**Background**
A start-up is equipping regional emergency teams that search for lost or stolen gamma sources. Today people walk in with hand meters. The teams need a radio-controlled six-wheeled robot with a manipulator arm that finds a source, pinpoints it and picks it up. The first ten must be in users' hands within a year, and ten a year are planned after that.

**Goals**
- Show from the vehicle which way a gamma source lies, then pinpoint it at close range.
- Lift 10 kg at full reach, grip objects up to 80 mm across, and pick up from the ground 0.6 m ahead of the vehicle's front edge.
- Drive at 0.4 m/s, climb a 15° ramp and turn on the spot on paving.
- Keep every wheel on ground whose level changes by 80 mm between neighbouring wheels of a pair.
- Handle the full load on ground that slopes 5° in any direction.
- Run for two hours at a mean 500 W from 24 V.
- Give live pictures and control at 100 m in line of sight.

**Constraints**
- Pass a doorway 750 mm wide. The vehicle without its arm is at most 1.65 m long.
- At most 320 kg, for the van's tail lift. Jolts in the van reach 2 g.
- Rain, wheel spray and a low-pressure rinse after use.
- An emergency stop cuts all drives but leaves radio and pictures alive.
- A dead robot can be towed after a few minutes' work with hand tools.
- A technician reaches batteries and electronics with hand tools.
- Works cost: at most €90,000 each.
- The maker is a small machine and sheet-metal shop. There is no money for moulds or press tools, and its deburring drum takes pieces up to 300 mm long.

The designer's answer:

**Three points to stand on**

Two demands pull against each other. The wheels must follow 80 mm of unevenness, and the hull must stay still while an arm holds 10 kg far out. I try springs first. If each wheel sinks 50 mm under its share of 250 kg, its rate is 250 × 9.81 / 6 / 50 = 8.2 N/mm. Six such wheels 268 mm from the middle give 3,500 Nm per radian in roll. The loaded arm puts about 355 Nm on the hull, which then leans 6° and moves the hand by some 150 mm. Springs are out.

A rigid frame would lift wheels off the ground, so I use pivots without springs. The front pair sits on a beam that swings about a lengthwise pin. On each side the middle and rear wheels share a rocker. All three swing ±12°. That allows 536 × sin 12° = 111 mm between the front wheels and 500 × sin 12° = 104 mm along a rocker.

The price is tipping. The hull stands on a triangle with its front point at the beam's pivot. To pick up 0.6 m ahead, the arm belongs at the front, 35 mm behind that point, where the triangle is only 268 × 35 / 750 = 12.5 mm wide to each side. An arm amidships would stand more safely. It would need 0.6 + 0.755 = 1.36 m of reach with the hand pointing down, though, and my upper arm and forearm together make 1.08 m. I keep the arm in front and put the batteries in the stern as a counterweight. About the front pivot, 44 kg at 0.87 m gives 375 Nm, against 143 Nm from the payload straight ahead. The control board measures the slope and limits reach by it.

The tyres are 4.00-10, 450 mm in diameter, on a track of 536 mm, so the width is 650 mm. The frame between them is 264 mm wide.

**Frame and wheels**

Steel box section, sawn, drilled and welded, needs no tooling. Two 40 × 100 × 3 rails carry a laser-cut floor. A 100 × 100 × 4 spine runs forward to the arm and the front pivot. Even with all 320 kg on that pivot and the loaded arm's 355 Nm added, (3,140 N × 244 mm + 355,000 Nmm) / 45,000 mm³ gives 25 MPa, and the steel yields at 235 MPa. The pivots are 35 mm pins in bronze bushes, with grease nipples and O-rings.

Each wheel holds its own motor and a 150:1 planetary reducer, and runs on two taper roller bearings. Rated torque is 60 Nm, so the six push with 6 × 60 / 0.225 = 1,600 N. Even at the 320 kg limit the 15° ramp asks for 812 N plus rolling drag. At 20 rpm the speed is 0.47 m/s. Three dog-point screws in each hub cover join reducer and hub. With these 18 screws out the wheels roll free, and there are two tow eyes at each end of the rail frame, which also serve for lashing. Rims are spun in halves and welded.

**An arm that mostly carries itself**

The links are 458 mm from shoulder to elbow and 618 mm from elbow to wrist. With 10 kg held 420 mm beyond the wrist, the payload alone puts 98 N × 1.5 m = 147 Nm on the shoulder. With the arm's own weight I estimate 355 Nm.

Planetary gears would be cheaper here, but 10 arcminutes of play at the shoulder is 4 mm at the hand. The five main arm joints therefore get strain wave gears at 160:1 on crossed roller bearings. The wheels keep planetaries, where play does no harm. That split, and the next one, come from the cost limit: three sizes of motor cartridge serve all eleven heavy axes.

| Joint | Needed (estimate) | Rated | What limits it |
|---|---|---|---|
| Shoulder | 355 Nm | 440 Nm | motor: 3.7 × 160 × 0.75 |
| Elbow | 200 Nm | 280 Nm | gear |
| Forearm roll | 59 Nm | 64 Nm | gear; the motor gives 0.54 × 160 × 0.75 = 65 Nm |
| Wrist | 59 Nm | 64 Nm | gear, as above |

The turret has the elbow's gear and a larger bearing, since it carries the whole arm's bending. Every one of these motors has a spring brake. Hand roll, camera pan and tilt, and the two detector axes use one type of bought servo actuator.

The housings are aluminium 6061-T6, milled or turned. The upper arm is a 70 × 75 × 4 tube, bonded and screwed onto spigots. At its screw holes 355 Nm / 21,300 mm³ gives 17 MPa, and about three times that, 50 MPa, at the holes' edges. The fatigue strength of 6061-T6 is some 95 MPa.

In the gripper an M10 lead screw pulls a rack between two pinions, whose cranks, with guide links beside them, keep the fingers parallel over 100 mm of opening. A rack force of 2.6 kN gives 1,300 N × 12.75 / 54 = 307 N at each jaw. Holding 98 N then needs a friction coefficient of only 0.16, and the pads are rubber. The screw locks itself, so the load stays held without power.

The arm's harness is 16 mm thick. The large motor shafts have a 7 mm bore, and a 4 mm sensor rod runs through it. The harness therefore runs outside, in loops and ducts, with a plug at the end of each branch. This limits the turret to ±90° and the forearm roll to ±150°.

**Finding the source twice**

On the deck four counter tubes stand in a steel cylinder that turns. The steel between opposite tubes passes about a quarter of caesium-137's rays, so the tubes' counts differ with direction. Under the hand two small tubes lie in tungsten cups with 12.8 mm walls, which pass about an eighth. Cameras sit on the mast, the hand and the hull's left side. A bracket on the front beam carries guide pins, a headlamp and a tool socket.

**Power, water and access**

Two sealed 12 V, 70 Ah lead batteries hold 1,680 Wh against the 1,000 Wh asked for. Lithium would save weight, but the tail lift allows this weight, the stern needs it, and lead costs less. The 12 V converter is fed ahead of the contactor. The stop button opens the contactor and the drive boards' enabling line, and radio and cameras stay on. Six three-channel drive boards serve 17 motors, and a seventh card controls them.

The covers are mostly 2 mm steel, laser-cut and folded where needed. Side panels and stern come off and close on foam. The front container stays on, bedded in sealant. It is 388 mm long, too long for the drum, so its edges are brushed by hand, as are those of floor, side panels, stern and all other pieces over 300 mm. Arm joints and hubs have lip seals.

Assembly starts with the welded, painted frame. The arm is built up from the pedestal outward, and the gripper goes on as a unit, followed by the hand's detector and camera. Then come electronics and batteries, the hull, the rockers and beam with their drives, the wheels, and last the mast and search detector. For the batteries eight screws come out, and the stern slides 3 mm aft and lifts off. It carries mast and detector, so this takes two people, who must first release its leads. The cards slide out on the right, with the side panel and the middle wheel off.

**Against the brief**

- Doorway and length: met, 650 mm with arm and mast camera facing ahead, and 1,480 mm without the arm.
- Mass: planned at 250 kg. My sum of the pieces comes nearer 280 kg, still under 320. To be weighed.
- Pick-up ahead: met, 0.78 m with the hand straight down.
- Payload: to be tested. With the load 420 mm beyond the wrist the rated torques suffice for shoulder and elbow. Wrist and forearm roll have only 8% in hand, on an estimate, so for them it isn't shown yet. The moment of the hand's own weight must first be worked out from its pieces, and may be at most 64 − 41 = 23 Nm. A load at the very fingertips, 75 mm further out, would ask for 66 Nm there, more than the rating, so heavy objects must lie well between the pads. The hand's roll actuator also takes 98 N × 0.34 m = 33 Nm of bending from the load. Of the wrist's 59 Nm the load makes 98 N × 0.42 m = 41 Nm, so by the same estimate the hand's own weight adds at most 18 Nm. That is 51 Nm together, and the actuator is ordered with a crossed roller bearing for 60 Nm of tilting moment.
- Grip width: met, 100 mm.
- Speed: met, 0.47 m/s. Ramp: met by torque, to be driven.
- Turning on the spot: to be tested. On dry paving I expect it to take more than the wheels' rated 60 Nm. At a friction coefficient of 0.8 an evenly loaded tyre slips at 0.8 × 280 × 9.81 / 6 × 0.225 = 82 Nm, and the motors could give 120 Nm for short spells. The test must show that motors and reducers stand such turns with the arm folded. Nothing larger fits inside the wheel bearings, so the reducers are ordered for 90 Nm in short spells, and the drive boards limit the wheel motors to 10 A of their 14 A peak, which gives 120 × 10 / 14 = 86 Nm. The control board breaks the turn into quarter turns, each followed by a rest as long, so that the motors heat up only as at a steady 82 × √0.5 = 58 Nm.
- Unevenness: met, 104 and 111 mm. The beam's rubber buffers touch from 4.6° on, so beyond that the front wheels no longer share their load evenly.
- 5° slope: missed. I estimate tipping at 8° with the load at full reach sideways, and at 21.5° straight ahead. The controller stops at two thirds of these, so full side reach ends at about 5°, with nothing to spare. From there to tipping, one side need only sink 536 × tan 3° = 28 mm, so the front beam must get a lock to the hull that holds at any swing, even without power, while the arm works, and lets go for driving only once the arm is drawn in; its strength and the new tipping angles have to be worked out. The model below still lacks this lock, and no robot goes to a team without it.
- Two hours: to be tested. The nameplate gives 3.4 hours, less at this current and in the cold.
- Direction finding, radio range, rain, spray, rinsing and 2 g jolts: to be tested.
- Stop and towing: provided for, to be tried.
- Access: possible with hand tools, but slow.
- Cost: not costed. Shared motor cartridges, planetary wheel drives, lead batteries and stock sections serve it. Before release, bought parts and shop hours must be priced against the €90,000.
- First ten within a year: not shown. It needs a schedule with the suppliers' delivery times and the shop's capacity.

Another hazard is still open: the lowered arm can touch a front tyre when the beam is fully swung. The beam needs an angle sensor, which isn't in the model yet, so that the control board can keep the arm clear of the tyres.

design.py (build123d, millimetres) builds the pieces and their assembly, and ends with product, the parts list, where each made piece names the folder of its shop programs. Part 1 of 5:

FILE: design.py
"""Six-wheeled radiation survey robot with a six-axis arm. The nose points to -x."""

from collections import defaultdict
from contextlib import contextmanager
from functools import cache
from math import acos, atan2, ceil, cos, degrees, hypot, pi, radians, sin, tan
from types import SimpleNamespace as Sizes

from build123d import *


# ---------------------------------------------------------------- main sizes
AXLE_Z, AXLE_PITCH, HALF_TRACK = 225, 500, 268
DECK_Z, HULL_HALF, SHEET = 570, 136, 2
HULL_GAP = 2  # on each side, between the welded frame and the covers; foam closes it
HULL_IN = HULL_HALF - SHEET
FRAME_HALF = HULL_IN - HULL_GAP
NOSE_X, SEAM_X, SLOPE_X, SLOPE_LENGTH, SLOPE_ANGLE = -258, 130, 519, 205, 43
ARM_X, SHOULDER_Z = -465, 548
UPPER_LENGTH, UPPER_CRANK = 445, 109  # the elbow, along the upper arm and ahead of the shoulder
FOREARM_SIDE, FOREARM_LENGTH = -20, 618
MAST_X, MAST_Y = 250, 205

TURRET_ANGLE, UPPER_ANGLE, FOREARM_DIP, HAND_DIP, FINGER_ANGLE = 46, 96, 17.5, 14, 51
TILT_DIP, SIDE_CAMERA_DIP = 7, 11

# ISO metric screws: pitch, clearance hole, counterbore, cap head, button head (across, high), clinch nut (shank, body, high)
PITCH = {3: 0.5, 4: 0.7, 5: 0.8, 6: 1, 8: 1.25, 10: 1.5}
CLEAR = {3: 3.4, 4: 4.5, 5: 5.5, 6: 6.6, 8: 9, 10: 11}
CBORE = {3: 6, 4: 7.5, 5: 9.5, 6: 11, 8: 14}
CAP_HEAD = {3: 5.5, 4: 7, 5: 8.5, 6: 10, 8: 13, 10: 16}
BUTTON_HEAD = {3: (5.7, 1.65), 4: (7.6, 2.2), 5: (9.5, 2.75)}
CLINCH = {5: (6.4, 8.7, 2), 6: (8.7, 11, 4)}
WASHER = {4: (9, 4.3, 0.8), 6: (12, 6.4, 1.6), 8: (16, 8.4, 1.6)}  # ISO 7089: outside, bore, thick
SUNK_HEAD = 2.24  # ISO 10642, times the thread
GLAND_THREAD, SOCKET_THREAD, FINE_PITCH = 12, 16, 1.5
EDGE = 0.5  # lead-in chamfer
TIGHT = 0.02  # interference of a dowel's hole; where a dowel or a bearing's outer ring slides, its hole is that much wider
DOWEL_SLOT = 0.4  # by so much a slot for a dowel is longer than wide
HYBRID = 7  # the cable to a motor cartridge's stator, brake and encoder, and the bore of a gland
PLUG_PLAY = 0.15  # on each side of what goes into a drawn tube
RELIEF = 1  # between a bend and the flange beside it
BLEND = 11  # inside radius of the deep milled outlines

X, Y, Z = Vector(1, 0, 0), Vector(0, 1, 0), Vector(0, 0, 1)
CUT = Mode.SUBTRACT
HERE = Location()


# ---------------------------------------------------------------- sketches and features
def frame(origin=(0, 0, 0), x=X, z=Z):
    return Plane(origin, x_dir=x, z_dir=z).location


def spot(at, point=(0, 0, 0)):
    return (at * Pos(Vector(point))).position


def spots(at, points):
    return [spot(at, p) for p in points]


def way(at, direction):
    return spot(at, direction) - at.position


def polar(r, angle):
    return r * cos(radians(angle)), r * sin(radians(angle))


def ring(pcd, count, z, start=0):
    return [Vector(*polar(pcd / 2, start + 360 * k / count), z) for k in range(count)]


def grid(xs, ys, zs):
    xs, ys, zs = (v if isinstance(v, (tuple, list)) else [v] for v in (xs, ys, zs))
    return [Vector(x, y, z) for x in xs for y in ys for z in zs]


def both(half, middle=0):
    return middle - half, middle + half


def shifted(points, by):
    return [Vector(p) + by for p in points]


def tangent(r, point, side):
    """Where a line from the point touches the circle about the origin."""
    return polar(r, degrees(atan2(point[1], point[0]) + side * acos(r / hypot(*point[:2]))))


def outline(*corners):
    """A face through corners (x, y) or (x, y, radius)."""
    if sum(a[0] * b[1] - a[1] * b[0] for a, b in zip(corners, corners[1:] + corners[:1])) < 0:
        corners = corners[::-1]
    points, turns = [Vector(*c[:2]) for c in corners], []
    for k, (p, c) in enumerate(zip(points, corners)):
        u, v = (points[k - 1] - p).normalized(), (points[(k + 1) % len(points)] - p).normalized()
        r, half = c[2] if len(c) > 2 else 0, radians(u.get_angle(v)) / 2
        turns.append((p + u * r / tan(half), p + (u + v).normalized() * (r / sin(half) - r), p + v * r / tan(half)) if r else (p,))
    edges = []
    for turn, following in zip(turns, turns[1:] + turns[:1]):
        if len(turn) == 3:
            edges.append(Edge.make_three_point_arc(*turn))
        if (turn[-1] - following[0]).length > 1e-6:
            edges.append(Edge.make_line(turn[-1], following[0]))
    return Face(Wire(edges))


def rectangle(xs, ys, r=0):
    return outline((xs[0], ys[0], r), (xs[1], ys[0], r), (xs[1], ys[1], r), (xs[0], ys[1], r))


def disc(d, x=0, y=0):
    return Face(Wire.make_circle(d / 2, Plane((x, y, 0))))


def hexagon(across):
    return outline(*[polar(across / 2 / cos(pi / 6), 60 * k) for k in range(6)])


def bent(path, t, r):
    """The section of sheet that lies to the left of the path, with inside radius r at each bend."""
    points = [Vector(*p) for p in path]
    along = [(b - a).normalized() for a, b in zip(points, points[1:])]
    near, far = [], []
    for p, u, v in zip(points, along[:1] + along, along + along[-1:]):
        q, turn = p + Z.cross(u + v) * t / (1 + u.dot(v)), u.cross(v).Z
        radii = (0, 0) if abs(turn) < 1e-9 else (r + t, r) if turn > 0 else (r, r + t)
        near.append((p.X, p.Y, radii[0]))
        far.append((q.X, q.Y, radii[1]))
    return outline(*near, *far[::-1])


def stepped(z, rows):
    """Corners (radius, z) of rows (diameter, up to z) and cones (diameter, diameter, up to z)."""
    points = []
    for row in rows:
        points += [p for p in ((row[0] / 2, z), (row[-2] / 2, row[-1])) if p not in points[-1:]]
        z = row[-1]
    return points


def broken(points, edge, side):
    """Chamfers the square corners that turn to the left (side 1) or to the right (side -1)."""
    points, out = [Vector(*p) for p in points], []
    for k, p in enumerate(points):
        u, v = p - points[k - 1], points[(k + 1) % len(points)] - p
        if p.X > 0 and side * u.normalized().cross(v.normalized()).Z > 0.999 and min(u.length, v.length) > 2.3 * edge > 0:
            out += [p - u.normalized() * edge, p + v.normalized() * edge]
        else:
            out.append(p)
    return Plane.XZ * outline(*[(p.X, p.Y) for p in out])


def section(z, outside, inside=(), edge=EDGE):
    """Half the section of a turned piece that starts at z, with its edges broken."""
    return broken(stepped(z, outside) + stepped(z, inside or [(0, outside[-1][-1])])[::-1], edge, 1)


def cavity(z, rows, edge=EDGE):
    """Half the section of a stepped bore that runs right through, with a lead-in at each step."""
    wall, end = stepped(z, rows), rows[-1][-1]
    first, last = wall[0][0] + 2, wall[-1][0] + 2
    return broken([(0, z - 1), (first, z - 1), (first, z), *wall, (last, end), (last, end + 1), (0, end + 1)], edge, -1)


def turn(sketch, at=HERE, mode=Mode.ADD):
    revolve(at * sketch, Axis(at.position, way(at, Z)), mode=mode)


def prism(sketch, span, plane=Plane.XY, mode=Mode.ADD):
    extrude(plane.offset(min(span)) * sketch, amount=abs(span[1] - span[0]), dir=plane.z_dir, mode=mode)


def holes(points, out, d, depth):
    """Holes into the face whose outward normal is out."""
    with Locations(*[Plane(p, z_dir=out) for p in points]):
        Cylinder(d / 2, depth, align=(Align.CENTER, Align.CENTER, Align.MAX), mode=CUT)


def tapped(points, out, m, engaged):
    """Blind threads for screws that go in so far."""
    depth = ceil(2 * (engaged + 1.5 * PITCH[m])) / 2
    holes(points, out, m, depth)
    holes(points, out, round(m - PITCH[m], 1), depth + 2 * PITCH[m])


def counterbored(points, out, m, sink, depth):
    holes(points, out, CLEAR[m], depth)
    holes(points, out, CBORE[m], sink)


def countersunk(points, out, m, depth):
    holes(points, out, CLEAR[m], depth)
    head = SUNK_HEAD * m / 2
    with Locations(*[Plane(p, z_dir=out) for p in points]):
        Cone(m / 2, head, head - m / 2, align=(Align.CENTER, Align.CENTER, Align.MAX), mode=CUT)


def grease_way(face, out, up, depth):
    """From an M8 nipple along a pivot's axis, and up to the room between its two bushes"""
    holes([face], out, 8, 8)
    holes([face], out, 6.8, depth + 4)
    holes([face - out * depth + up * PIVOT / 2], up, 3, PIVOT / 2)


def recess(point, out, d, depth):
    """A shallow round seat with a lead-in."""
    turn(broken([(0, -depth), (d / 2, -depth), (d / 2, 0), (d / 2 + 2, 0), (d / 2 + 2, 0.1), (0, 0.1)], 0.3, -1), Plane(point, z_dir=out).location, CUT)


def tube_plug(w, h, at, length):
    """The end that goes into a box section with that inside, along z, with a lead-in."""
    end = rectangle(both(w / 2 - PLUG_PLAY), both(h / 2 - PLUG_PLAY), 2)
    prism(end, (0, length - 1), Plane(at))
    extrude(Plane(at).offset(length - 1) * end, amount=1, taper=45)


def box_section(w, h, wall, r):
    return rectangle(both(w / 2), both(h / 2), r) - rectangle(both(w / 2 - wall), both(h / 2 - wall), r - wall)


def sleeve(outside, bore, span, edge=0.3):
    """A plain ring, as most bought parts are drawn."""
    with BuildPart() as part:
        turn(section(span[0], [(outside, span[1])], [(bore, span[1])] if bore else (), edge))
    return part.part


def flatted(d, flat):
    """A shaft's section with one flat, toward +x."""
    return disc(d) - rectangle((d / 2 - flat, d), both(d))


# ---------------------------------------------------------------- standard parts
@cache
def cap_screw(m, length):
    with BuildPart() as part:
        turn(section(-length, [(0.8 * m, m, 0.1 * m - length), (m, 0), (CAP_HEAD[m], 0.9 * m), (CAP_HEAD[m], 0.9 * CAP_HEAD[m], m)], edge=0))
        prism(hexagon(0.8 * m), (0.45 * m, m), mode=CUT)
    return part.part


@cache
def button_screw(m, length):
    d, h = BUTTON_HEAD[m]
    with BuildPart() as part:
        turn(section(-length, [(0.8 * m, m, 0.1 * m - length), (m, 0), (d, 0.15 * h), (d, 0.9 * d, 0.4 * h), (0.9 * d, 0.8 * m, h)], edge=0))
        prism(hexagon(0.6 * m), (0.35 * h, h), mode=CUT)
    return part.part


@cache
def sunk_screw(m, length):
    with BuildPart() as part:
        turn(section(-length, [(0.8 * m, m, 0.1 * m - length), (m, (1 - SUNK_HEAD) * m / 2), (m, SUNK_HEAD * m, 0)], edge=0))
        prism(hexagon(0.6 * m), (-0.4 * m, 0), mode=CUT)
    return part.part


@cache
def nut(m, across, high):
    with BuildPart() as part:
        prism(hexagon(across), (0, high))
        holes([Z * high], Z, m, high)
    return part.part


def washer(m):
    outside, bore, thick = WASHER[m]
    return sleeve(outside, bore, (0, thick), 0)


@cache
def make_dome_nut():
    with BuildPart() as part:
        prism(hexagon(13), (0, 6.4))
        turn(Plane.XZ * outline((0, 6), (6.15, 6), (6.15, 16, 6), (0, 16)))
        holes([(0, 0, 0)], -Z, 8, 9.6)
    return part.part


@cache
def clinch_nut(m):
    shank, body, high = CLINCH[m]
    with BuildPart() as part:
        turn(section(-0.9, [(shank, 0), (body, high)], [(m, high)], 0))
    return part.part


RIVET_NUT = 7


@cache
def make_rivet_nut():
    # Drawn without the bulge that the setting tool raises behind the wall
    with BuildPart() as part:
        turn(section(-11, [(RIVET_NUT + 0.04, 0)], [(5, -4), (CLEAR[5], 0)], 0))
    return part.part


@cache
def bearing_ring(bearing, outer):
    bore, outside, width, split = bearing
    return sleeve(outside, split + 0.4, (0, width)) if outer else sleeve(split, bore, (0, width))


@cache
def o_ring(bore, cord):
    with BuildPart() as part:
        Torus((bore + cord) / 2, cord / 2)
    return part.part


@cache
def lip_seal(shaft, outside, width):
    with BuildPart() as part:
        turn(section(0, [(outside + 0.3, width)], [(outside - 4, width - 4), (shaft - 0.6, width - 2.5), (shaft - 0.6, shaft + 2, width)], 0))
    return part.part


@cache
def make_grease_nipple():
    with BuildPart() as part:
        turn(section(-5.5, [(8, 3), (7, 4, 6), (6.5, 8), (6.5, 4, 9.5)], edge=0))
        prism(hexagon(9), (0, 3))
    return part.part


@cache
def gland(m, cable):
    with BuildPart() as part:
        turn(section(-8, [(m, 3.5), (m, 5.5), (1.4 * m, 17), (1.4 * m, m, 22)], [(cable, 22)], 0))
        prism(hexagon(1.25 * m), (0, 3.5))
        holes([Z * 4], Z, cable, 5)
    return part.part


def grommet(hole, cable, length):
    return sleeve(1.03 * hole, cable, (-length, 0), 0)


SOCKET_HEIGHT, PLUG_LENGTH, SMALL_CONNECTOR, BUSH_HEIGHT = 18, 44, 30, 20
ANGLE_MOUTH, ANGLE_HEIGHT = frame((18, 0, 14), Z, X), 24  # an angle socket: where its plug sits, and its height
DRIVE_THREAD, HARNESS_THREAD = 25, 36
CONNECTORS = {SOCKET_THREAD: (26, 22, 19), DRIVE_THREAD: (32, 29, 25), HARNESS_THREAD: (45, 42, 39)}  # across: flange, socket, plug


@cache
def round_socket(m):
    flange, barrel, _ = CONNECTORS[m]
    with BuildPart() as part:
        turn(section(-10, [(m, 0), (flange, 3), (barrel, SOCKET_HEIGHT)], [(0, 8), (m - 2, SOCKET_HEIGHT)], 0.3))
    return part.part


@cache
def round_plug(m):
    d = CONNECTORS[m][2]
    with BuildPart() as part:
        turn(section(-9, [(m - 2, 0), (d, PLUG_LENGTH - 6), (d, d - 5, PLUG_LENGTH)], edge=0.3))
    return part.part


def outlet(m):
    """Where the cable leaves an angle plug, toward +x."""
    d = CONNECTORS[m][2]
    return Vector(d / 2 + 20, 0, d / 2 + 6)


@cache
def angle_plug(m):
    d = CONNECTORS[m][2]
    with BuildPart() as part:
        turn(section(-9, [(m - 2, 0), (d, d + 6)], edge=0.3))
        prism(disc(0.7 * d, 0, outlet(m).Z), (0, outlet(m).X), Plane.YZ)
    return part.part


def make_angle_socket():
    flange, _, d = CONNECTORS[SOCKET_THREAD]
    mouth = ANGLE_MOUTH.position
    with BuildPart() as part:
        turn(section(-10, [(SOCKET_THREAD, 0), (flange, 3), (d, ANGLE_HEIGHT - 4), (d, d - 8, ANGLE_HEIGHT)], edge=0.3))
        prism(disc(d - 1, 0, mouth.Z), (0, mouth.X), Plane.YZ)
        holes([mouth], X, SOCKET_THREAD - 2, 10)
    return part.part


@cache
def make_small_connector():
    """Socket and plug, mated."""
    with BuildPart() as part:
        turn(section(-8, [(GLAND_THREAD, 0), (18, 3), (15, 14), (17, 22), (17, 10, SMALL_CONNECTOR)], edge=0))
    return part.part


def make_deck_bush():
    with BuildPart() as part:
        turn(section(-12, [(SOCKET_THREAD, 0), (32, 2), (24, BUSH_HEIGHT)], [(6.5, BUSH_HEIGHT)], 0.3))
    return part.part


def make_p_clip():
    """For an 8 mm cable along y; z = 0 lies on the work."""
    with BuildPart() as part:
        prism(disc(12, -12, 6) + rectangle((-12, 6), (0, 2)) - disc(8, -12, 6), both(6), Plane.XZ)
        holes([Z * 2], Z, CLEAR[5], 2)
    return part.part


UNIT_FOOT = 3.5


def cased_unit(length, width, height):
    """A boxed unit on a foot with two screw holes."""
    with BuildPart() as part:
        prism(rectangle(both(length / 2), both(width / 2), 3), (0, height))
        prism(rectangle(both(length / 2 + 16), both(12), 3), (0, UNIT_FOOT))
        holes(grid(both(length / 2 + 9), 0, UNIT_FOOT), Z, CLEAR[4], UNIT_FOOT)
    return part.part


# ---------------------------------------------------------------- motor cartridges
# The axis is z; z = 0 is the face that lies on the reducer. Bearings: bore, outside, width, inner ring's outside.
NOSE_FLAT, TAIL_FLAT = 0.8, 0.7
ROD, ROD_SPIGOT, ROD_BUSH = 4, (2.5, 8), 6  # the sensor rod; its spigot: across, long; its bush's length
MAGNET, MAGNET_GAP, ENCODER_CHIP = (3, 2), 1, 7.5  # across, long; the chip that reads it lies so far behind the brake
REDUCER_PILOT = (40, 2.5)  # across, long: centres a wheel's motor in its reducer's H7 recess


def motor_sizes(**given):
    m = Sizes(**given)
    m.wall = m.bearing[2] + 2
    m.stator_z = (-m.wall - 1 - m.stator_length, -m.wall - 1)
    m.rotor_z = both(m.rotor_length / 2, sum(m.stator_z) / 2)
    m.housing_back = m.stator_z[0] - 4
    m.cap_front = m.housing_back + 2
    m.cap_back = m.cap_front - m.wall - 1
    m.brake_back = m.cap_back - m.brake_length
    m.shaft_end = m.brake_back - 4
    m.magnet_back = m.brake_back - ENCODER_CHIP + MAGNET_GAP
    m.encoder_back = m.brake_back - 9
    m.brake_screws = ring(m.brake - 7, 3, m.encoder_back, 30)
    m.lead_hole = Vector(*polar(m.lead_r, 135), m.cap_back)
    m.cable_r = m.brake / 2 + 4
    return m


SMALL = motor_sizes(name="Small", shaft="Small", outside=70, pcd=62, screw=3, stator=50, stator_length=22, air_gap=30.5, rotor_length=16, rotor_bore=14,
                    bearing=(10, 19, 5, 12.9), nose=9, nose_length=16, tail=9, bore=5, bush=5.5, brake=42, brake_length=14, lead_r=23, lead=3)
LARGE = motor_sizes(name="Large", shaft="Large", outside=110, pcd=100, screw=5, stator=85, stator_length=38, air_gap=52.5, rotor_length=28, rotor_bore=22,
                    bearing=(15, 28, 7, 19.2), nose=14, nose_length=22, tail=12, bore=7, bush=8, brake=71, brake_length=15, lead_r=39, lead=4)
HEAVY = motor_sizes(**vars(LARGE) | dict(name="Shoulder", outside=135, pcd=120, screw=6, stator=94, air_gap=60, brake=80, lead_r=43.5))
MOTOR_CONNECTOR = (14, 5.5, 14)
MOTOR_PLAY = 0.1  # in the circular spline's seat; the wave generator's Oldham coupling takes up the offset


def motor_screws(m, z, count=12):
    """Through cap, housing and circular spline; a wheel's motor uses every other hole."""
    return ring(m.pcd, count, z, 15)


def motor_housing(m, pilot=(), count=12):
    """Its bearing slides in to the shoulder and is glued: only the inner ring is pressed."""
    nose = [(pilot[0] - TIGHT, pilot[1])] if pilot else []
    with BuildPart() as part:
        turn(section(m.housing_back, [(m.outside - MOTOR_PLAY, 0), *nose],
                     [(m.stator + 5, m.stator_z[0]), (m.stator + 0.06, m.stator_z[1]), (m.stator - 4, -m.wall), (m.bearing[1] + TIGHT, -2), (m.bearing[1] - 3, pilot[1] if pilot else 0)]))
        holes(motor_screws(m, 0, count), Z, CLEAR[m.screw], -m.housing_back)
    return part.part


def motor_cap(m):
    """Its bearing slides in, finds its own depth, and is then glued."""
    with BuildPart() as part:
        turn(section(m.cap_back, [(m.outside - MOTOR_PLAY, m.housing_back), (m.stator + 4.96, m.cap_front)], [(m.bearing[1] - 3, m.cap_front - m.bearing[2] - 0.3), (m.bearing[1] + FIT / 2, m.cap_front)]))
        through = m.cap_front - m.cap_back
        holes(motor_screws(m, m.cap_back), -Z, CLEAR[m.screw], through)
        holes(shifted(m.brake_screws, Z * (m.cap_back - m.encoder_back)), -Z, 3, through)
        holes([m.lead_hole], -Z, m.lead + 2, through)
    return part.part


def motor_shaft(m):
    journal, end = m.bearing[0] + TIGHT / 2, m.shaft_end
    with BuildPart() as part:
        turn(section(end, [(m.tail, m.cap_back + 2), (journal, m.cap_front), (journal + 2, m.cap_front + 1), (m.rotor_bore - 0.04, m.rotor_z[1]),
                           (m.rotor_bore + 3, -m.wall - 1), (journal + 2, -m.wall), (journal, 0), (m.nose, m.nose_length)],
                     [(m.bush - TIGHT, end + ROD_BUSH + 0.5), (m.bore, (end + m.nose_length) // 2), (m.bore + 0.5, m.nose_length)], 0.3))
        prism(rectangle((m.nose / 2 - NOSE_FLAT, m.nose), both(m.nose)), (0.5, m.nose_length), mode=CUT)
        prism(rectangle((m.tail / 2 - TAIL_FLAT, m.tail), both(m.tail)), (end, m.cap_back), mode=CUT)
    return part.part


def make_small_motor_housing():
    return motor_housing(SMALL)


def make_wheel_motor_housing():
    return motor_housing(SMALL, REDUCER_PILOT, 6)


def make_large_motor_housing():
    return motor_housing(LARGE)


def make_shoulder_motor_housing():
    return motor_housing(HEAVY)


def make_small_motor_cap():
    return motor_cap(SMALL)


def make_large_motor_cap():
    return motor_cap(LARGE)


def make_shoulder_motor_cap():
    return motor_cap(HEAVY)


def make_small_motor_shaft():
    return motor_shaft(SMALL)


def make_large_motor_shaft():
    return motor_shaft(LARGE)


def make_motor_connector():
    """Socket and plug, mated."""
    with BuildPart() as part:
        prism(rectangle(both(MOTOR_CONNECTOR[0] / 2), both(MOTOR_CONNECTOR[1] / 2), 2), (-MOTOR_CONNECTOR[2], 0))
    return part.part


def rod_bush(m):
    """In the tail of an arm motor's shaft: keeps the sensor rod's magnet on the axis."""
    return sleeve(m.bush, ROD + FIT, (m.shaft_end, m.shaft_end + ROD_BUSH))


def stator(m):
    return sleeve(m.stator, m.air_gap + 0.5, m.stator_z)


def rotor(m):
    return sleeve(m.air_gap - 0.5, m.rotor_bore, m.rotor_z)


def brake(m):
    with BuildPart() as part:
        turn(section(m.brake_back, [(m.brake, m.cap_back)], [(m.tail + 2, m.cap_back - 6), (m.brake - 13, m.cap_back - 1.5), (m.tail + 2, m.cap_back)], 0.3))
        holes(m.brake_screws, -Z, CLEAR[3], -m.encoder_back)
    return part.part


def tail_disc(m, d, span):
    with BuildPart() as part:
        prism(disc(d) - flatted(m.tail + 0.04, TAIL_FLAT), span)
    return part.part


def brake_disc(m):
    return tail_disc(m, m.brake - 14, (m.cap_back - 5.8, m.cap_back - 1.7))


def encoder(m):
    with BuildPart() as part:
        turn(section(m.encoder_back, [(m.brake, m.brake_back)], [(0, m.brake_back - ENCODER_CHIP), (ROD + 2, m.brake_back - 4.4), (23, m.brake_back)], 0.3))
        holes(m.brake_screws, -Z, CLEAR[3], 9)
    return part.part


def code_ring(m):
    return tail_disc(m, 22, (m.shaft_end, m.brake_back - 0.3))


# ---------------------------------------------------------------- strain wave joints
# The axis is z; z = 0 is the circular spline's back, and the next link lies toward +z.
# The crossed roller bearings are slim catalogue sizes without holes. The link's screws pass inside the bore and clamp the inner ring
# between output flange and link; a cap clamps the outer ring to the housing. Each pair stays CLAMP_GAP apart, so that the screws load the ring alone.
WAVE_RATIO, PILOT, FIT, SPLINE_FIT = 160, 3, 0.06, 0.03
CLAMP_GAP = 0.3  # a ring may be 0.12 under its width; the gap under a cap is filled with sealant
CAP_LAP, RING_LAND = 2, 4  # a cap centres on so much of the outer ring; it and the housing bear on so much of the ring's faces


def gear_sizes(**given):
    """cap: outside, screw circle; lip: its thickness ahead of the bearing; seal: outside, and the depth of its seat."""
    g = Sizes(**given)
    g.outside = g.motor.outside
    g.bearing_z = (g.length + g.flange, g.length + g.flange + g.bearing[2])
    g.front = g.bearing_z[1] + g.lip + g.seal[1]
    g.cap_z = (g.bearing_z[1] - CAP_LAP, g.front)
    g.hub = g.bearing[3] - 2
    g.seat = g.bearing_z[1] + g.link_wall  # where the next link's washers lie
    g.nose = g.bearing_z[1] - PILOT - CLAMP_GAP  # where the output flange ends, inside the bearing
    return g


SIZE_20 = gear_sizes(name="20", output="20", motor=SMALL, screw_length=55, spline=7.5, cup=51, length=31, boss=35, boss_length=5.5, boss_pcd=26, boss_screw=(5, 12), boss_dowel=5, pilot=16,
                     flange=7, bearing=(40, 65, 10, 50), inner_pcd=32, inner_screw=(4, 30), dowel_length=28, cap=(80, 72), cap_screw=(3, 14), lip=3, seal=(60, 5), link_wall=14)
SIZE_32 = gear_sizes(name="32", output="32", motor=LARGE, screw_length=90, spline=14, cup=82, length=44, boss=58, boss_length=8, boss_pcd=44, boss_screw=(8, 18), boss_dowel=8, pilot=26,
                     flange=11, bearing=(60, 90, 13, 72), inner_pcd=50, inner_screw=(6, 40), dowel_length=36, cap=(110, 100), cap_screw=(4, 16), lip=3, seal=(85, 6), link_wall=17)
SIZE_40 = gear_sizes(name="40", output="40", motor=HEAVY, screw_length=90, spline=17, cup=102, length=53, boss=64, boss_length=8, boss_pcd=44, boss_screw=(10, 20), boss_dowel=8, pilot=26,
                     flange=13, bearing=(70, 100, 13, 82), inner_pcd=58, inner_screw=(8, 45), dowel_length=40, cap=(130, 114), cap_screw=(4, 16), lip=3, seal=(100, 6), link_wall=20)
# The forearm's roll bears the whole forearm's bending, 160 Nm at rest, on a wider bearing (static moment 650 Nm).
SIZE_20_WIDE = gear_sizes(**vars(SIZE_20) | dict(output="20 wide", flange=11, bearing=(50, 80, 13, 62), inner_pcd=40, inner_screw=(6, 40), dowel_length=36,
                                                 cap=(100, 90), cap_screw=(4, 16), seal=(75, 6), link_wall=17))
# The turret bears the whole arm's bending, 380 Nm at rest, on the shoulder's bearing (static moment 1,200 Nm). Its cap reaches down over the whole ring.
SIZE_32_WIDE = gear_sizes(**vars(SIZE_32) | dict(output="32 wide", flange=10, bearing=SIZE_40.bearing, cap=(130, 120), cap_screw=(4, 14), lip=4, seal=SIZE_40.seal, link_wall=21))
SIZE_32_WIDE.cap_z = (48, 57)


def housing_face(g):
    return g.cap_z[0] - CLAMP_GAP


def cap_screws(g, z):
    return ring(g.cap[1], 12, z)


def cap_sink(g):
    return g.cap_screw[0] + 0.2


def six_and_two(points):
    """Of eight places on a circle, six take screws, and two that lie opposite take dowels."""
    return [p for k, p in enumerate(points) if k % 4], points[::4]


def boss_circle(g, z):
    return six_and_two(ring(g.boss_pcd, 8, z, 90))


def link_circle(g, z):
    return six_and_two(ring(g.inner_pcd, 8, z, 22.5))


def slip_holes(circle, at, out, m, dowel, depth):
    """For the screws and dowels of such a circle to pass."""
    for points, d in zip(circle, (CLEAR[m], dowel + TIGHT)):
        holes(spots(at, points), way(at, out), d, depth)


def gear_seat(g, back, at=HERE):
    """The stepped bore and the threads that take motor, strain wave gear, crossed roller bearing and its cap."""
    face, (m, length) = housing_face(g), g.cap_screw
    seat = [(g.cup + 2, g.length - 1), (g.bearing[1] - 2 * RING_LAND, g.bearing_z[0]), (g.bearing[1], face)]  # H7: the ring slides in
    turn(cavity(back, [(g.outside + SPLINE_FIT, g.spline), *(seat if face > g.bearing_z[0] else [(g.cup + 2, g.bearing_z[0])])]), at, CUT)
    tapped(spots(at, motor_screws(g.motor, g.spline)), way(at, -Z), g.motor.screw, g.screw_length + g.motor.cap_back - g.spline)
    tapped(spots(at, cap_screws(g, face)), way(at, Z), m, length + cap_sink(g) + face - g.cap_z[1])


def bearing_cap(g):
    """Centres on the crossed roller bearing's outer ring, clamps it, and takes the joint's seal."""
    back, outside = g.cap_z[0], g.bearing[1]
    with BuildPart() as part:
        turn(section(back, [(g.cap[0], g.front)], [(outside + FIT, g.bearing_z[1]), (outside - 2 * RING_LAND, g.bearing_z[1] + g.lip), (g.seal[0], g.front)], 0.3))
        counterbored(cap_screws(g, g.front), Z, g.cap_screw[0], cap_sink(g), g.front - back)
    return part.part


def gear_hub(g, at=HERE, beyond=0):
    """The next link's pilot, its hard anodised seal land, and its holes for screws and dowels."""
    turn(section(g.bearing_z[1] - PILOT, [(g.bearing[0] - 0.04, g.bearing_z[1]), (g.hub, g.front + 2)]), at)
    slip_holes(link_circle(g, g.bearing_z[1] - PILOT), at, -Z, g.inner_screw[0], g.inner_screw[0], PILOT + g.link_wall + beyond)


def output_flange(g):
    """Its dowels carry the joint's peak torque by themselves, and clock flexspline and link."""
    through, link = g.nose - g.length, g.inner_screw[0]
    (boss_screws, boss_dowels), (link_screws, link_dowels) = boss_circle(g, g.length), link_circle(g, g.length)
    with BuildPart() as part:
        turn(section(g.length - PILOT, [(g.pilot - 0.04, g.length), (g.hub, g.bearing_z[0]), (g.bearing[0] + TIGHT / 2, g.nose)], [(ROD_SPIGOT[0], g.nose)], 0.3))
        holes([Z * g.nose], Z, ROD + 0.5, through + PILOT - ROD_SPIGOT[1])  # leaves the sensor rod's reamed seat as long as its spigot
        holes(boss_screws, -Z, g.boss_screw[0], through)
        holes(boss_dowels, -Z, g.boss_dowel - TIGHT, through)
        holes(link_screws, -Z, link, through)
        holes(link_dowels, -Z, link - TIGHT, through)
    return part.part


def sensor_rod(g):
    """Carries the output's angle back through the hollow motor shaft. Its shoulder lies on the output flange and sets the magnet's gap; its cup centres the magnet."""
    (spigot, length), shoulder, cup = ROD_SPIGOT, g.length - PILOT, g.motor.magnet_back + MAGNET[1]
    with BuildPart() as part:
        turn(section(cup - 1, [(ROD, shoulder), (spigot - TIGHT, shoulder + length - 0.3), (spigot - TIGHT, spigot - TIGHT - 0.6, shoulder + length)], [(MAGNET[0] + 0.1, cup), (0, shoulder + length)], 0))
    return part.part


def make_bearing_cap_20_wide():
    return bearing_cap(SIZE_20_WIDE)


def make_bearing_cap_32():
    return bearing_cap(SIZE_32)


def make_bearing_cap_40():
    return bearing_cap(SIZE_40)


def make_output_flange_20():
    return output_flange(SIZE_20)


def make_output_flange_20_wide():
    return output_flange(SIZE_20_WIDE)


def make_output_flange_32():
    return output_flange(SIZE_32)


def make_output_flange_32_wide():
    return output_flange(SIZE_32_WIDE)


def make_output_flange_40():
    return output_flange(SIZE_40)


def make_sensor_rod_20():
    return sensor_rod(SIZE_20)


def make_sensor_rod_32():
    return sensor_rod(SIZE_32)


def make_sensor_rod_40():
    return sensor_rod(SIZE_40)


def circular_spline(g):
    with BuildPart() as part:
        turn(section(0, [(g.outside, g.spline)], [(g.cup + 0.4, g.spline)], 0.3))
        holes(motor_screws(g.motor, 0), -Z, CLEAR[g.motor.screw], g.spline)
    return part.part


def flexspline(g):
    """Its bore centres it. The dowels stand in short radial slots, whose flanks take the torque whatever the dowels' distance."""
    (screw_places, dowel_places), wide = boss_circle(g, g.length), g.boss_dowel + TIGHT
    with BuildPart() as part:
        turn(section(0.5, [(g.cup, g.length - 2), (g.boss, g.length)], [(g.cup - 1.6, g.length - g.boss_length), (g.pilot, g.length)], 0.3))
        prism(disc(g.cup - 1.6) - disc(g.boss), (g.length - g.boss_length, g.length - 3), mode=CUT)
        holes(screw_places, Z, CLEAR[g.boss_screw[0]], g.boss_length)
        with BuildSketch(*[Plane(p) for p in dowel_places]):
            SlotCenterToCenter(DOWEL_SLOT, wide, rotation=90)
        extrude(amount=-g.boss_length, mode=CUT)
    return part.part


def wave_generator(g):
    m = g.motor
    with BuildPart() as part:
        turn(section(0.5, [(g.cup - 2, g.spline + 1), (2 * m.nose, m.nose_length)], edge=0.3))
        prism(flatted(m.nose + 0.04, NOSE_FLAT), (0, m.nose_length), mode=CUT)
    return part.part


def joint_seal(g):
    return lip_seal(g.hub, g.seal[0], g.seal[1] - 0.5)


# ---------------------------------------------------------------- flat servo actuator: hand roll, pan, tilt, detector
# z = 0 is the back of its flange; what it turns has its face at SERVO_FACE.
SERVO_BODY, SERVO_LENGTH, SERVO_FLANGE, SERVO_OUTPUT, SERVO_FACE = 58, 36, 80, 50, 12
SERVO_SCREWS, OUTPUT_SCREWS = ring(70, 4, 0, 45), ring(38, 6, SERVO_FACE + 1, 30)
SERVO_SIDE, SERVO_BACK = frame((-SERVO_BODY / 2, 0, -19), Z, -X), frame((0, 0, -SERVO_LENGTH), X, -Z)  # its two sunk M12 sockets, of which one is used
SERVO_SOCKET, SERVO_PLUG, SERVO_PLUG_HOLE = (12, 9), 28, 16  # the socket: thread, depth


def make_servo_case():
    with BuildPart() as part:
        turn(section(-SERVO_LENGTH, [(SERVO_BODY, 0), (SERVO_FLANGE, 8)], [(0, -2), (SERVO_OUTPUT + 0.2, 8)]))
        counterbored(shifted(SERVO_SCREWS, Z * 8), Z, 4, 4, 8)
        for socket in (SERVO_SIDE, SERVO_BACK):
            holes([socket.position], way(socket, Z), *SERVO_SOCKET)
    return part.part


def make_servo_plug():
    with BuildPart() as part:
        turn(section(1 - SERVO_SOCKET[1], [(SERVO_SOCKET[0], 0), (14.5, SERVO_PLUG - 8), (14.5, 8, SERVO_PLUG)], edge=0.3))
    return part.part


def make_servo_output():
    with BuildPart() as part:
        turn(section(-1.9, [(SERVO_OUTPUT, SERVO_FACE + 1)]))
        holes(OUTPUT_SCREWS, Z, 4, 12)
    return part.part


def servo_pilot(at=HERE):
    recess(spot(at, Z * SERVO_FACE), way(at, -Z), SERVO_OUTPUT + FIT, 1)


# ---------------------------------------------------------------- wheel: z points outward from the tyre's middle
TYRE_R, TYRE_HALF, LUG_HEIGHT, LUGS = 225, 57, 12, 14
RIM_SHEET, RIM_HALF = 2.5, 46
RIM_PATH = [(75.3, 2.5), (101, 2.5), (109, 20), (124.5, 23), (124.5, 39), (137, 40), (140.5, RIM_HALF)]  # 10 inch bead seat, 254 across
VALVE_SEAT = frame((116.7, 0, 21.5), Y, Vector(-3, 0, 15.5))
HUB_D, HUB_FACE, HUB_BACK, HUB_FLANGE = 150, 38, -52, (198, -14.5)
STUDS, COVER_SCREWS, DOG_SCREWS = ring(178, 6, HUB_FLANGE[1]), ring(140, 8, RIM_HALF, 22.5), ring(50, 3, RIM_HALF - 1, 90)
TAPER_BEARING, TAPER_Z, SHIM = (95, 130, 23, 112), (-40, -2.5), 0.5  # 32919, back to back
DIAPHRAGM = (82, 4, 3.2)  # across, thick, and as squeezed
CARRIER_BACK, CARRIER_FRONT, CARRIER_SCREWS = -88, 21, grid(both(34), both(34), 0)
REDUCER_BACK, REDUCER_SCREWS, WHEEL_RATIO = -18, ring(83, 6, CARRIER_FRONT), 150
COVER_BACK, DOG, DOG_PLAY, DOG_LENGTH, OUTPUT_GAP = 33, 7, 0.2, 10, 1  # the dog points drive the hub and let it float; without them the wheel rolls free
SEAL_LAND = (105, 106)  # the carrier, and the steel sleeve on it that the seal runs on
O_CORD, O_GROOVE = 1.5, (2.3, 2)  # groove: off the diameter, wide


def rim_section():
    return bent(RIM_PATH[::-1], RIM_SHEET, 3)


def make_inner_rim_half():
    """It is welded to the outer half, all round the well, into one drop-centre rim. It has no hole where the tube lies."""
    with BuildPart() as part:
        turn(Plane.XZ * rim_section())
        holes(STUDS, -Z, CLEAR[8], 18)
    return part.part


def make_rim_half():
    """The outer half: the same spinning, with the valve's hole."""
    spinning = make_inner_rim_half()
    with BuildPart() as part:
        add(spinning)
        holes([spot(VALVE_SEAT, Z)], way(VALVE_SEAT, Z), 8.5, 5)
    return part.part


def make_tyre():
    """4.00-10 with chevron lugs. Its beads are drawn as seated, and its inner tube is left out"""
    crown = TYRE_R - LUG_HEIGHT
    mirrored = lambda half: [*half, *[(r, -z, *rest) for r, z, *rest in half[::-1]]]
    carcass = outline(*mirrored([(126.6, 26), (126.6, 36.4, 3), (139.5, 37.5), (145, 47, 5), (170, TYRE_HALF, 60), (crown - 2, 45, 20), (crown, 12, 100)]))
    air = outline(*mirrored([(120, 27), (142, 30, 8), (170, 49, 30), (crown - 10, 33, 19)]))
    tread = outline(*mirrored([(168, 52), (TYRE_R - 8, TYRE_HALF + 1, 16), (TYRE_R, 16, 120)]))
    with BuildPart() as lug:
        prism(outline((40, -7), (54, 3), (11, 38), (11, 60), (-12, 60), (-12, 33)), (160, TYRE_R + 1), Plane.YZ)
        turn(Plane.XZ * tread, mode=Mode.INTERSECT)
    other = mirror(lug.part, Plane.XY)
    with BuildPart() as part:
        turn(Plane.XZ * carcass)
        with PolarLocations(0, LUGS):
            add(lug.part)
        with PolarLocations(0, LUGS, 180 / LUGS):
            add(other)
        for side in (1, -1):
            turn(Plane.XZ * rectangle(both(1.5, 162), sorted((side * 52, side * 55.5)), 1))  # the sidewall's rib
        turn(Plane.XZ * air, mode=CUT)
    return part.part


def make_valve():
    with BuildPart() as part:
        turn(section(-RIM_SHEET - 2, [(11, -RIM_SHEET), (8.5, 0), (10, 7, 12), (6, 16), (8, 24)], edge=0.3))
    return part.part


def make_wheel_carrier():
    with BuildPart() as part:
        turn(section(CARRIER_BACK, [(120, HUB_BACK - 4), (SEAL_LAND[0], TAPER_Z[0]), (TAPER_BEARING[0] + 2 * TIGHT, CARRIER_FRONT)],
                     [(DIAPHRAGM[0] + 0.4, CARRIER_BACK + DIAPHRAGM[2]), (SMALL.outside + 1, REDUCER_BACK), (SMALL.outside + FIT, CARRIER_FRONT)]))
        tapped(shifted(CARRIER_SCREWS, Z * CARRIER_BACK), -Z, 10, 16)
        tapped(REDUCER_SCREWS, Z, 5, 10)
    return part.part


def make_carrier_diaphragm():
    """Shuts the drive off from the lever's open inside, and grips its cable."""
    with BuildPart() as part:
        prism(disc(DIAPHRAGM[0]) - disc(HYBRID, 0, SMALL.cable_r), (0, DIAPHRAGM[1]))
    return part.part


def make_bearing_shim():
    """Its thickness is chosen at assembly, and sets the taper bearings' play."""
    with BuildPart() as part:
        prism(disc(106) - disc(TAPER_BEARING[0] + 0.4), (0, SHIM))
    return part.part


def make_wheel_hub():
    seat, width = TAPER_BEARING[1] - 4 * TIGHT, TAPER_BEARING[2]
    with BuildPart() as part:
        turn(section(HUB_BACK, [(142, HUB_FLANGE[1]), (HUB_FLANGE[0], -RIM_SHEET), (HUB_D, HUB_FACE)], [(seat, TAPER_Z[0] + width), (seat - 8, TAPER_Z[1]), (seat, HUB_FACE)]))
        holes(STUDS, -Z, 8, 12)
        tapped(shifted(COVER_SCREWS, Z * (HUB_FACE - RIM_HALF)), Z, 4, 8.5)
    return part.part


def make_hub_cover():
    spigot = TAPER_BEARING[1] - 0.15
    with BuildPart() as part:
        turn(section(COVER_BACK, [(spigot, COVER_BACK + 1.5), (spigot - O_GROOVE[0], COVER_BACK + 1.5 + O_GROOVE[1]), (spigot, HUB_FACE), (HUB_D, RIM_HALF)], edge=0.3))
        prism(disc(72) - disc(16), (RIM_HALF - 1, RIM_HALF), mode=CUT)
        counterbored(COVER_SCREWS, Z, 4, 4, RIM_HALF - HUB_FACE)
        holes(DOG_SCREWS, Z, 10, RIM_HALF - COVER_BACK)
    return part.part


def make_dog_screw():
    thread = RIM_HALF - 1 - COVER_BACK
    with BuildPart() as part:
        turn(section(-thread - DOG_LENGTH, [(DOG, -thread), (10, 0), (13, 4), (13, 11, 4.8)], edge=0.3))
        prism(rectangle(both(7), both(0.8)), (2.4, 4.8), mode=CUT)
    return part.part


def make_reducer_case():
    with BuildPart() as part:
        turn(section(REDUCER_BACK, [(SMALL.outside, CARRIER_FRONT), (104, CARRIER_FRONT + 6)], [(REDUCER_PILOT[0], REDUCER_BACK + PILOT), (17, 0), (60.2, 10), (56.2, CARRIER_FRONT - 2), (64.2, CARRIER_FRONT + 6)], 0.3))
        holes(REDUCER_SCREWS, -Z, CLEAR[5], 6)
        holes(motor_screws(SMALL, REDUCER_BACK, 6), -Z, 3, 12)
    return part.part


def make_reducer_output():
    face = COVER_BACK - OUTPUT_GAP
    with BuildPart() as part:
        turn(section(0.1, [(60, 9.8), (56, CARRIER_FRONT - 1.8), (64, face)]))
        holes([(p.X, p.Y, face) for p in DOG_SCREWS], Z, DOG + DOG_PLAY, DOG_LENGTH + 0.5)
    return part.part


def make_reducer_sun():
    with BuildPart() as part:
        prism(disc(16.8) - flatted(SMALL.nose + 0.04, NOSE_FLAT), (REDUCER_BACK + PILOT + 0.5, -0.2))
    return part.part


# ---------------------------------------------------------------- frame and suspension
RAIL, RAIL_X, RAIL_Z = (40, 100, 3, 6), (-246, 660), 222  # box section: wide, high, wall, corner
RAIL_Y = FRAME_HALF - RAIL[0] / 2
RAIL_TOP, RAIL_BOTTOM = RAIL_Z + RAIL[1] / 2, RAIL_Z - RAIL[1] / 2
FLOOR, FLOOR_HALF, FRONT_PLATE, FRONT_TOP = 5, 123, 10, 310
FLOOR_Z = RAIL_TOP + FLOOR
NOSE_PLATE_Z, SPINE = (284, 294), (100, 100, 4, 8)
PIVOT, PIVOT_PLATE, BOSS, BUSH_FLANGE, PIVOT_PLAY = 35, 12, (50, 41, 46), 3, 0.2  # boss: outside, bore, long
PIVOT_HALF = BOSS[2] / 2 + BUSH_FLANGE + PIVOT_PLAY
FORK_PLAY = 0.5  # at each end of the beam's pivot, whose two plates are welded on
FORK_HALF = BOSS[2] / 2 + BUSH_FLANGE + FORK_PLAY
SPINE_PLATE = 16
SPINE_X = (-AXLE_PITCH + FORK_HALF + SPINE_PLATE, RAIL_X[0] - FRONT_PLATE)
ROCKER, ROCKER_LENGTH, BEAM, END_PLATE = (40, 120, 4, 8), 630, (40, 80, 4, 8), 10
LEVER_FACE = HALF_TRACK + CARRIER_BACK  # y of the faces that the wheel drives bolt to
ROCKER_X, ROCKER_Y = AXLE_PITCH / 2, LEVER_FACE - ROCKER[0] / 2
ROCK, ROCKER_GLAND, BEAM_GLAND, BUFFER_Y = 12, 130, 125, 38
BUFFER = (20, 15)  # across, high
STOP_PIN, STOP_HOLE, STOP_CUP = 20, 45, 50  # the pin in the rail, and the cup in the rocker that meets it at both ends of the swing
STOP_ARM = (STOP_HOLE - STOP_PIN) / 4 / sin(radians(ROCK / 2))
NOSE_R = 88  # the beam meets the nose plate's edge at both ends of its swing, after its rubber buffers
AXLE_BAR, AXLE_SCREWS, PIN_SCREWS = 45, ring(25, 3, 0, 90), ring(54, 3, 0, 90)
PIVOT_SEAL = (37.5, 2.1)  # the recess for the O-ring at each end of a pivot
PEDESTAL_PILOT, PEDESTAL_SCREWS, PEDESTAL_DOWEL, PEDESTAL_TURN = 118, ring(150, 6, 0, 30), X * 75, Rot(0, 0, -90)
DRIVER_HOLE, TOW_Y, TOW_Z, TOW_THICK, TAIL_PLATE = 20, 95, 205, 10, 4

# Screws along the hull's sides (x, z), the junction boxes and their cables
PANEL_RAIL_SCREWS = [(x, 257) for x in (-236, -83, 70)]  # low heads; the last is reached over the rocker when its front end hangs down
LEDGE_SCREWS = grid(645, both(60), RAIL_TOP)  # hold the stern's tail, from below
JUNCTION_X, JUNCTION_HALF, JUNCTION_Z, JUNCTION_DEPTH, JUNCTION_SINK, JUNCTION_PLUGS = -191, 41, (176, 246), 58, 28, 36
JUNCTION_SCREWS, JUNCTION_LEADS = [(x, 186) for x in both(29, JUNCTION_X)], [(x, 215) for x in both(17, JUNCTION_X)]
RAIL_NUTS = PANEL_RAIL_SCREWS + JUNCTION_SCREWS
HARNESS_SOCKET, HARNESS_EAR = Vector(SPINE_X[1], 60, 345), 36

# What stands on the floor
RACK_X, RACK_HALF, CARD, CARD_PITCH, CARDS, GUIDE = -20, 128, (160, 100, 1.6), 30, 7, 12
RACK_POSTS, RACK_GAP = grid(both(RACK_HALF - 10), both(60), 0), 94.5
BATTERY, BATTERY_X, TIE_X, TIE_LENGTH = (166, 258, 206), both(86.5, 369), (188, 550), 235
TRAY_SHEET, TRAY_LIP = 1.5, 20
CONTACTOR, CONTACTOR_AT = (60, 50, 60), Pos(605, -50, FLOOR_Z) * Rot(0, 0, 90)
FUSE, FUSE_AT, BRANCH_AT = (50, 30, 30), Pos(605, 64, FLOOR_Z) * Rot(0, 0, 90), Pos(568, 64, FLOOR_Z) * Rot(0, 0, 90)
BUS_BAR, BUS_BAR_AT = (210, 26, 32), Pos(RACK_X, -106, FLOOR_Z)
PRECHARGE_AT, CHOPPER, CHOPPER_AT = Pos(562, -60, FLOOR_Z) * Rot(0, 0, 90), (110, 44, 30), Pos(156, 0, FLOOR_Z) * Rot(0, 0, 90)
CONVERTER, MODEM = (110, 70, 30), (110, 64, 26)
FLOOR_SLOT_X = -205
FLOOR_UNITS = {"Contactor": (CONTACTOR, CONTACTOR_AT), "Main fuse": (FUSE, FUSE_AT), "Branch fuses": (FUSE, BRANCH_AT), "Bus bar": (BUS_BAR, BUS_BAR_AT),
               "Precharge unit": (FUSE, PRECHARGE_AT), "Brake chopper": (CHOPPER, CHOPPER_AT)}


def feet(unit, at, z=UNIT_FOOT):
    return spots(at, grid(both(unit[0] / 2 + 9), 0, z))


def on_side(points, y):
    return [Vector(x, y, z) for x, z in points]


def make_right_rail():
    face = RAIL[0] / 2
    placed = lambda points: shifted(on_side(points, face), -Z * RAIL_Z)
    with BuildPart() as part:
        prism(box_section(*RAIL), RAIL_X, Plane.YZ)
        holes(placed([(ROCKER_X, AXLE_Z)]), Y, AXLE_BAR + 0.25, RAIL[0])
        holes(placed(JUNCTION_LEADS), Y, 16, RAIL[0])
        holes(placed(RAIL_NUTS), Y, RIVET_NUT, RAIL[2])
        holes(placed([(ROCKER_X + STOP_ARM, AXLE_Z)]), Y, STOP_PIN + 0.25, RAIL[0])
    return part.part


def make_left_rail():
    with BuildPart() as part:
        add(mirror(make_right_rail(), Plane.XZ, mode=Mode.PRIVATE))
    return part.part


def make_rear_axle():
    shoulder, end = ROCKER_Y - PIVOT_HALF, ROCKER_Y + PIVOT_HALF
    with BuildPart() as part:
        turn(section(-end, [(PIVOT, -shoulder), (AXLE_BAR, shoulder), (PIVOT, end)]))
        for side in (1, -1):
            tapped(shifted(AXLE_SCREWS, Z * side * end), Z * side, 5, 11)
            grease_way(Z * side * end, Z * side, Y, PIVOT_HALF)
    return part.part


def make_stop_pin():
    with BuildPart() as part:
        prism(disc(STOP_PIN), (0, RAIL[0] + 17))
    return part.part


def make_tow_eye():
    """Two at each end, in line with the rails' inner walls: to tow, lift and lash the robot."""
    with BuildPart() as part:
        prism(outline((0, -26), (56, -26, 26), (56, 26, 26), (0, 26)) - disc(26, 30), both(TOW_THICK / 2))
    return part.part

def make_sump():
    """Closes the room below the floor's slot."""
    back, bottom = FLOOR_SLOT_X + 55, RAIL_BOTTOM + 10
    with BuildPart() as part:
        prism(bent([(RAIL_X[0], bottom), (back, bottom), (back, RAIL_TOP)], SHEET, SHEET), both(RAIL_Y - RAIL[0] / 2), Plane.XZ)
    return part.part


def make_front_plate():
    """Its ear holds the socket of the arm's harness, so that the container lifts off without it."""
    half, (left, right), top = FRAME_HALF, both(HARNESS_EAR, HARNESS_SOCKET.Y), HARNESS_SOCKET.Z + HARNESS_EAR
    with BuildPart() as part:
        prism(outline((-half, RAIL_BOTTOM, 3), (half, RAIL_BOTTOM, 3), (half, FRONT_TOP, 3), (right, FRONT_TOP, 6), (right, top, 20), (left, top, 20), (left, FRONT_TOP, 6), (-half, FRONT_TOP, 3)), (0, FRONT_PLATE))
        holes([(0, 240, 0)], -Z, 44, FRONT_PLATE)
        holes([(HARNESS_SOCKET.Y, HARNESS_SOCKET.Z, 0)], -Z, HARNESS_THREAD, FRONT_PLATE)
    return part.part


def make_tail_plate():
    with BuildPart() as part:
        prism(rectangle(both(FRAME_HALF - 2), (RAIL_BOTTOM + 2, RAIL_TOP), 3), (0, TAIL_PLATE))
    return part.part


def floor_outline():
    """Behind the bulkhead it reaches out toward the stern's skirt."""
    step, wide, tail = SEAM_X + BULKHEAD, HULL_IN - WIPER_GAP, TAIL_X - SHEET - WIPER_GAP
    half = [(RAIL_X[0], FLOOR_HALF, 3), (step, FLOOR_HALF), (step, wide), (tail, wide, 3)]
    return outline(*half, *[(x, -y, *rest) for x, y, *rest in half[::-1]])


def make_floor():
    with BuildPart() as part:
        prism(floor_outline(), (0, FLOOR))
        prism(rectangle(both(25, FLOOR_SLOT_X), both(85), 10), (0, FLOOR), mode=CUT)
        holes(shifted(RACK_POSTS, Vector(RACK_X, 0, FLOOR)), Z, 5, FLOOR)
        holes(grid(TIE_X, 0, FLOOR), Z, CLEAR[8], FLOOR)
        holes(shifted(LEDGE_SCREWS, -Z * RAIL_TOP), -Z, 8, FLOOR)
        for unit, at in FLOOR_UNITS.values():
            holes(feet(unit, at, -RAIL_TOP), Z, 4, FLOOR)
    return part.part


def make_spine():
    with BuildPart() as part:
        prism(box_section(*SPINE), SPINE_X, Plane.YZ)
        holes([(ARM_X + LARGE.cable_r, 0, SPINE[1] / 2)], Z, 20, SPINE[2])
    return part.part


def make_nose_plate():
    thick = NOSE_PLATE_Z[1] - NOSE_PLATE_Z[0]
    with BuildPart() as part:
        with BuildSketch() as plan:
            Circle(NOSE_R)
            add(rectangle((0, SPINE_X[1] - ARM_X), both(60)))
            fillet([v for v in plan.vertices() if 0 < v.X < NOSE_R], 30)
        extrude(amount=thick)
        recess((0, 0, thick), Z, PEDESTAL_PILOT + 0.1, PILOT)
        holes(spots(Pos(0, 0, thick) * PEDESTAL_TURN, PEDESTAL_SCREWS), Z, 8, thick)
        holes([spot(Pos(0, 0, thick) * PEDESTAL_TURN, PEDESTAL_DOWEL)], Z, 8 - TIGHT, thick)
        holes(grid(-AXLE_PITCH - ARM_X, both(BUFFER_Y), thick), Z, 6, thick)
        holes([(LARGE.cable_r, 0, thick)], Z, 20, thick)
    return part.part


def pivot_plate_outline():
    top = NOSE_PLATE_Z[0] - AXLE_Z
    return outline((-56, top), (-56, -49, 12), (56, -49, 12), (56, top))


def make_pivot_plate():
    """It and the spine plate are welded on with the pin in them, which lines them up."""
    with BuildPart() as part:
        prism(pivot_plate_outline(), (0, PIVOT_PLATE))
        turn(cavity(0, [(PIVOT + 0.2, PIVOT_PLATE)]), mode=CUT)
        holes(PIN_SCREWS, -Z, 6, PIVOT_PLATE)
    return part.part


def make_spine_plate():
    """Welded all round, it shuts the spine, and with it the hull, against the wheels' spray: the pin's bore is blind."""
    with BuildPart() as part:
        prism(pivot_plate_outline(), (0, SPINE_PLATE))
        recess((0, 0, 0), -Z, PIVOT + 0.2, PIVOT_PLATE + 1)
    return part.part


def make_pivot_pin():
    with BuildPart() as part:
        turn(section(-2 * (FORK_HALF + PIVOT_PLATE), [(PIVOT, 0), (70, 6)]))
        holes(PIN_SCREWS, -Z, CLEAR[6], 6)
        grease_way(Z * 6, Z, Y, 6 + PIVOT_PLATE + FORK_HALF)
    return part.part


def make_pivot_boss():
    with BuildPart() as part:
        turn(section(-BOSS[2] / 2, [(BOSS[0] - 0.2, BOSS[2] / 2)], [(BOSS[1], BOSS[2] / 2)]))
    return part.part


def make_pivot_bush():
    """Pressing in closes its bore by about half of the play."""
    with BuildPart() as part:
        turn(section(-20, [(BOSS[1] + 0.09, 0), (48, BUSH_FLANGE)], [(PIVOT + 0.2, BUSH_FLANGE - PIVOT_SEAL[1]), (PIVOT_SEAL[0], BUSH_FLANGE)], 0.3))
    return part.part


def make_axle_washer():
    with BuildPart() as part:
        turn(section(0, [(48, 5)], [(11.5, 5)]))
        countersunk(shifted(AXLE_SCREWS, Z * 5), Z, 5, 5)
    return part.part


def make_rocker():
    """x along it, y up, z outward."""
    face, wall = ROCKER[0] / 2, ROCKER[2]
    with BuildPart() as part:
        prism(box_section(ROCKER[1], ROCKER[0], *ROCKER[2:]), both(ROCKER_LENGTH / 2), Plane.YZ)
        holes([Z * face], Z, BOSS[0], ROCKER[0])
        for x in both(AXLE_PITCH / 2):
            holes([(x, SMALL.cable_r, face)], Z, 20, wall)
            holes(shifted(CARRIER_SCREWS, Vector(x, 0, face)), Z, CLEAR[10], wall)
            holes(shifted(CARRIER_SCREWS, Vector(x, 0, -face)), -Z, DRIVER_HOLE, wall)
        holes(grid(both(STOP_ARM), 0, -face), -Z, STOP_CUP, wall)
        holes(grid(both(ROCKER_GLAND), ROCKER[1] / 2, 0), Y, GLAND_THREAD, wall)
    return part.part


def make_stop_cup():
    with BuildPart() as part:
        turn(section(-14, [(STOP_CUP - 0.2, 0)], [(0, -12), (STOP_HOLE, 0)]))
    return part.part


def make_rocker_plug():
    with BuildPart() as part:
        turn(section(-6, [(DRIVER_HOLE + 0.4, 0), (DRIVER_HOLE + 4, 1)], [(DRIVER_HOLE - 6, -2), (0, 1)], 0))
    return part.part


def make_rocker_cap():
    with BuildPart() as part:
        prism(rectangle(both(ROCKER[1] / 2 - 2), both(ROCKER[0] / 2 - 2), 6), (0, 4))
    return part.part


def make_front_beam():
    with BuildPart() as part:
        prism(box_section(*BEAM), both(LEVER_FACE - END_PLATE), Plane.XZ)
        holes([X * BEAM[0] / 2], X, BOSS[0], BEAM[0])
        holes(grid(0, both(BEAM_GLAND), BEAM[1] / 2), Z, GLAND_THREAD, BEAM[2])
    return part.part


def make_beam_end():
    with BuildPart() as part:
        prism(outline((60, -60, 30), (60, 60, 30), (-120, 60, 8), (-120, -60, 8)), (0, END_PLATE))
        prism(rectangle(both(14), both(32), 8), (0, END_PLATE), mode=CUT)
        holes(CARRIER_SCREWS, -Z, CLEAR[10], END_PLATE)
        holes(grid(BRACKET_SCREW_X + AXLE_PITCH, both(BRACKET_SCREW_Z), 0), -Z, 8, END_PLATE)
    return part.part


def make_beam_buffer():
    with BuildPart() as part:
        turn(section(-8, [(6, 0), BUFFER], edge=0))
    return part.part


# ---------------------------------------------------------------- front bracket, about the axle's height
BRACKET_X, BRACKET_HALF, BRACKET_HIGH, BRACKET_SHEET = -680, LEVER_FACE - END_PLATE, 62, 3
BRACKET_SCREW_X, BRACKET_SCREW_Z = -600, 35
GUIDE_PINS, HEADLAMP, TOOL_SOCKET = grid(BRACKET_X, 125, (0, 40)), Vector(BRACKET_X, -145, 8), Vector(BRACKET_X, -80, 4)


def make_front_bracket():
    t, x = BRACKET_SHEET, BRACKET_X
    with BuildPart() as part:
        prism(bent([(x + 100, BRACKET_HALF), (x, BRACKET_HALF), (x, -BRACKET_HALF), (x + 100, -BRACKET_HALF)], t, t), both(BRACKET_HIGH - 2 * t - RELIEF))
        prism(bent([(x + 55, BRACKET_HIGH), (x, BRACKET_HIGH), (x, -BRACKET_HIGH), (x + 55, -BRACKET_HIGH)], t, t), both(BRACKET_HALF - 2 * t - RELIEF), Plane.XZ)
        holes(GUIDE_PINS, -X, CLEAR[8], t)
        holes([HEADLAMP, TOOL_SOCKET], -X, SOCKET_THREAD + 0.5, t)
        for side in (1, -1):
            holes(grid(BRACKET_SCREW_X, side * BRACKET_HALF, both(BRACKET_SCREW_Z)), Y * side, CLEAR[8], t)
    return part.part


def make_bracket_cheek():
    with BuildPart() as part:
        prism(outline((0, -54), (0, 54), (-58, 54, 4), (-58, 24), (-66, -8, 10), (-22, -54, 10)), (0, 4))
    return part.part


def make_guide_pin():
    with BuildPart() as part:
        turn(section(0, [(20, 8), (26, 50), (26, 10, 75)]))
        tapped([(0, 0, 0)], -Z, 8, 13)
    return part.part


def make_headlamp():
    with BuildPart() as part:
        turn(section(-13, [(SOCKET_THREAD, 0), (47, 16)], [(0, 12), (38, 41, 16)]))
    return part.part


def make_tool_socket():
    with BuildPart() as part:
        turn(section(-13, [(SOCKET_THREAD, 0), (72, 5), (62, 22)], [(0, 14), (54, 22)]))
        holes(ring(36, 8, 14) + [Z * 14], Z, 5, 6)
    return part.part
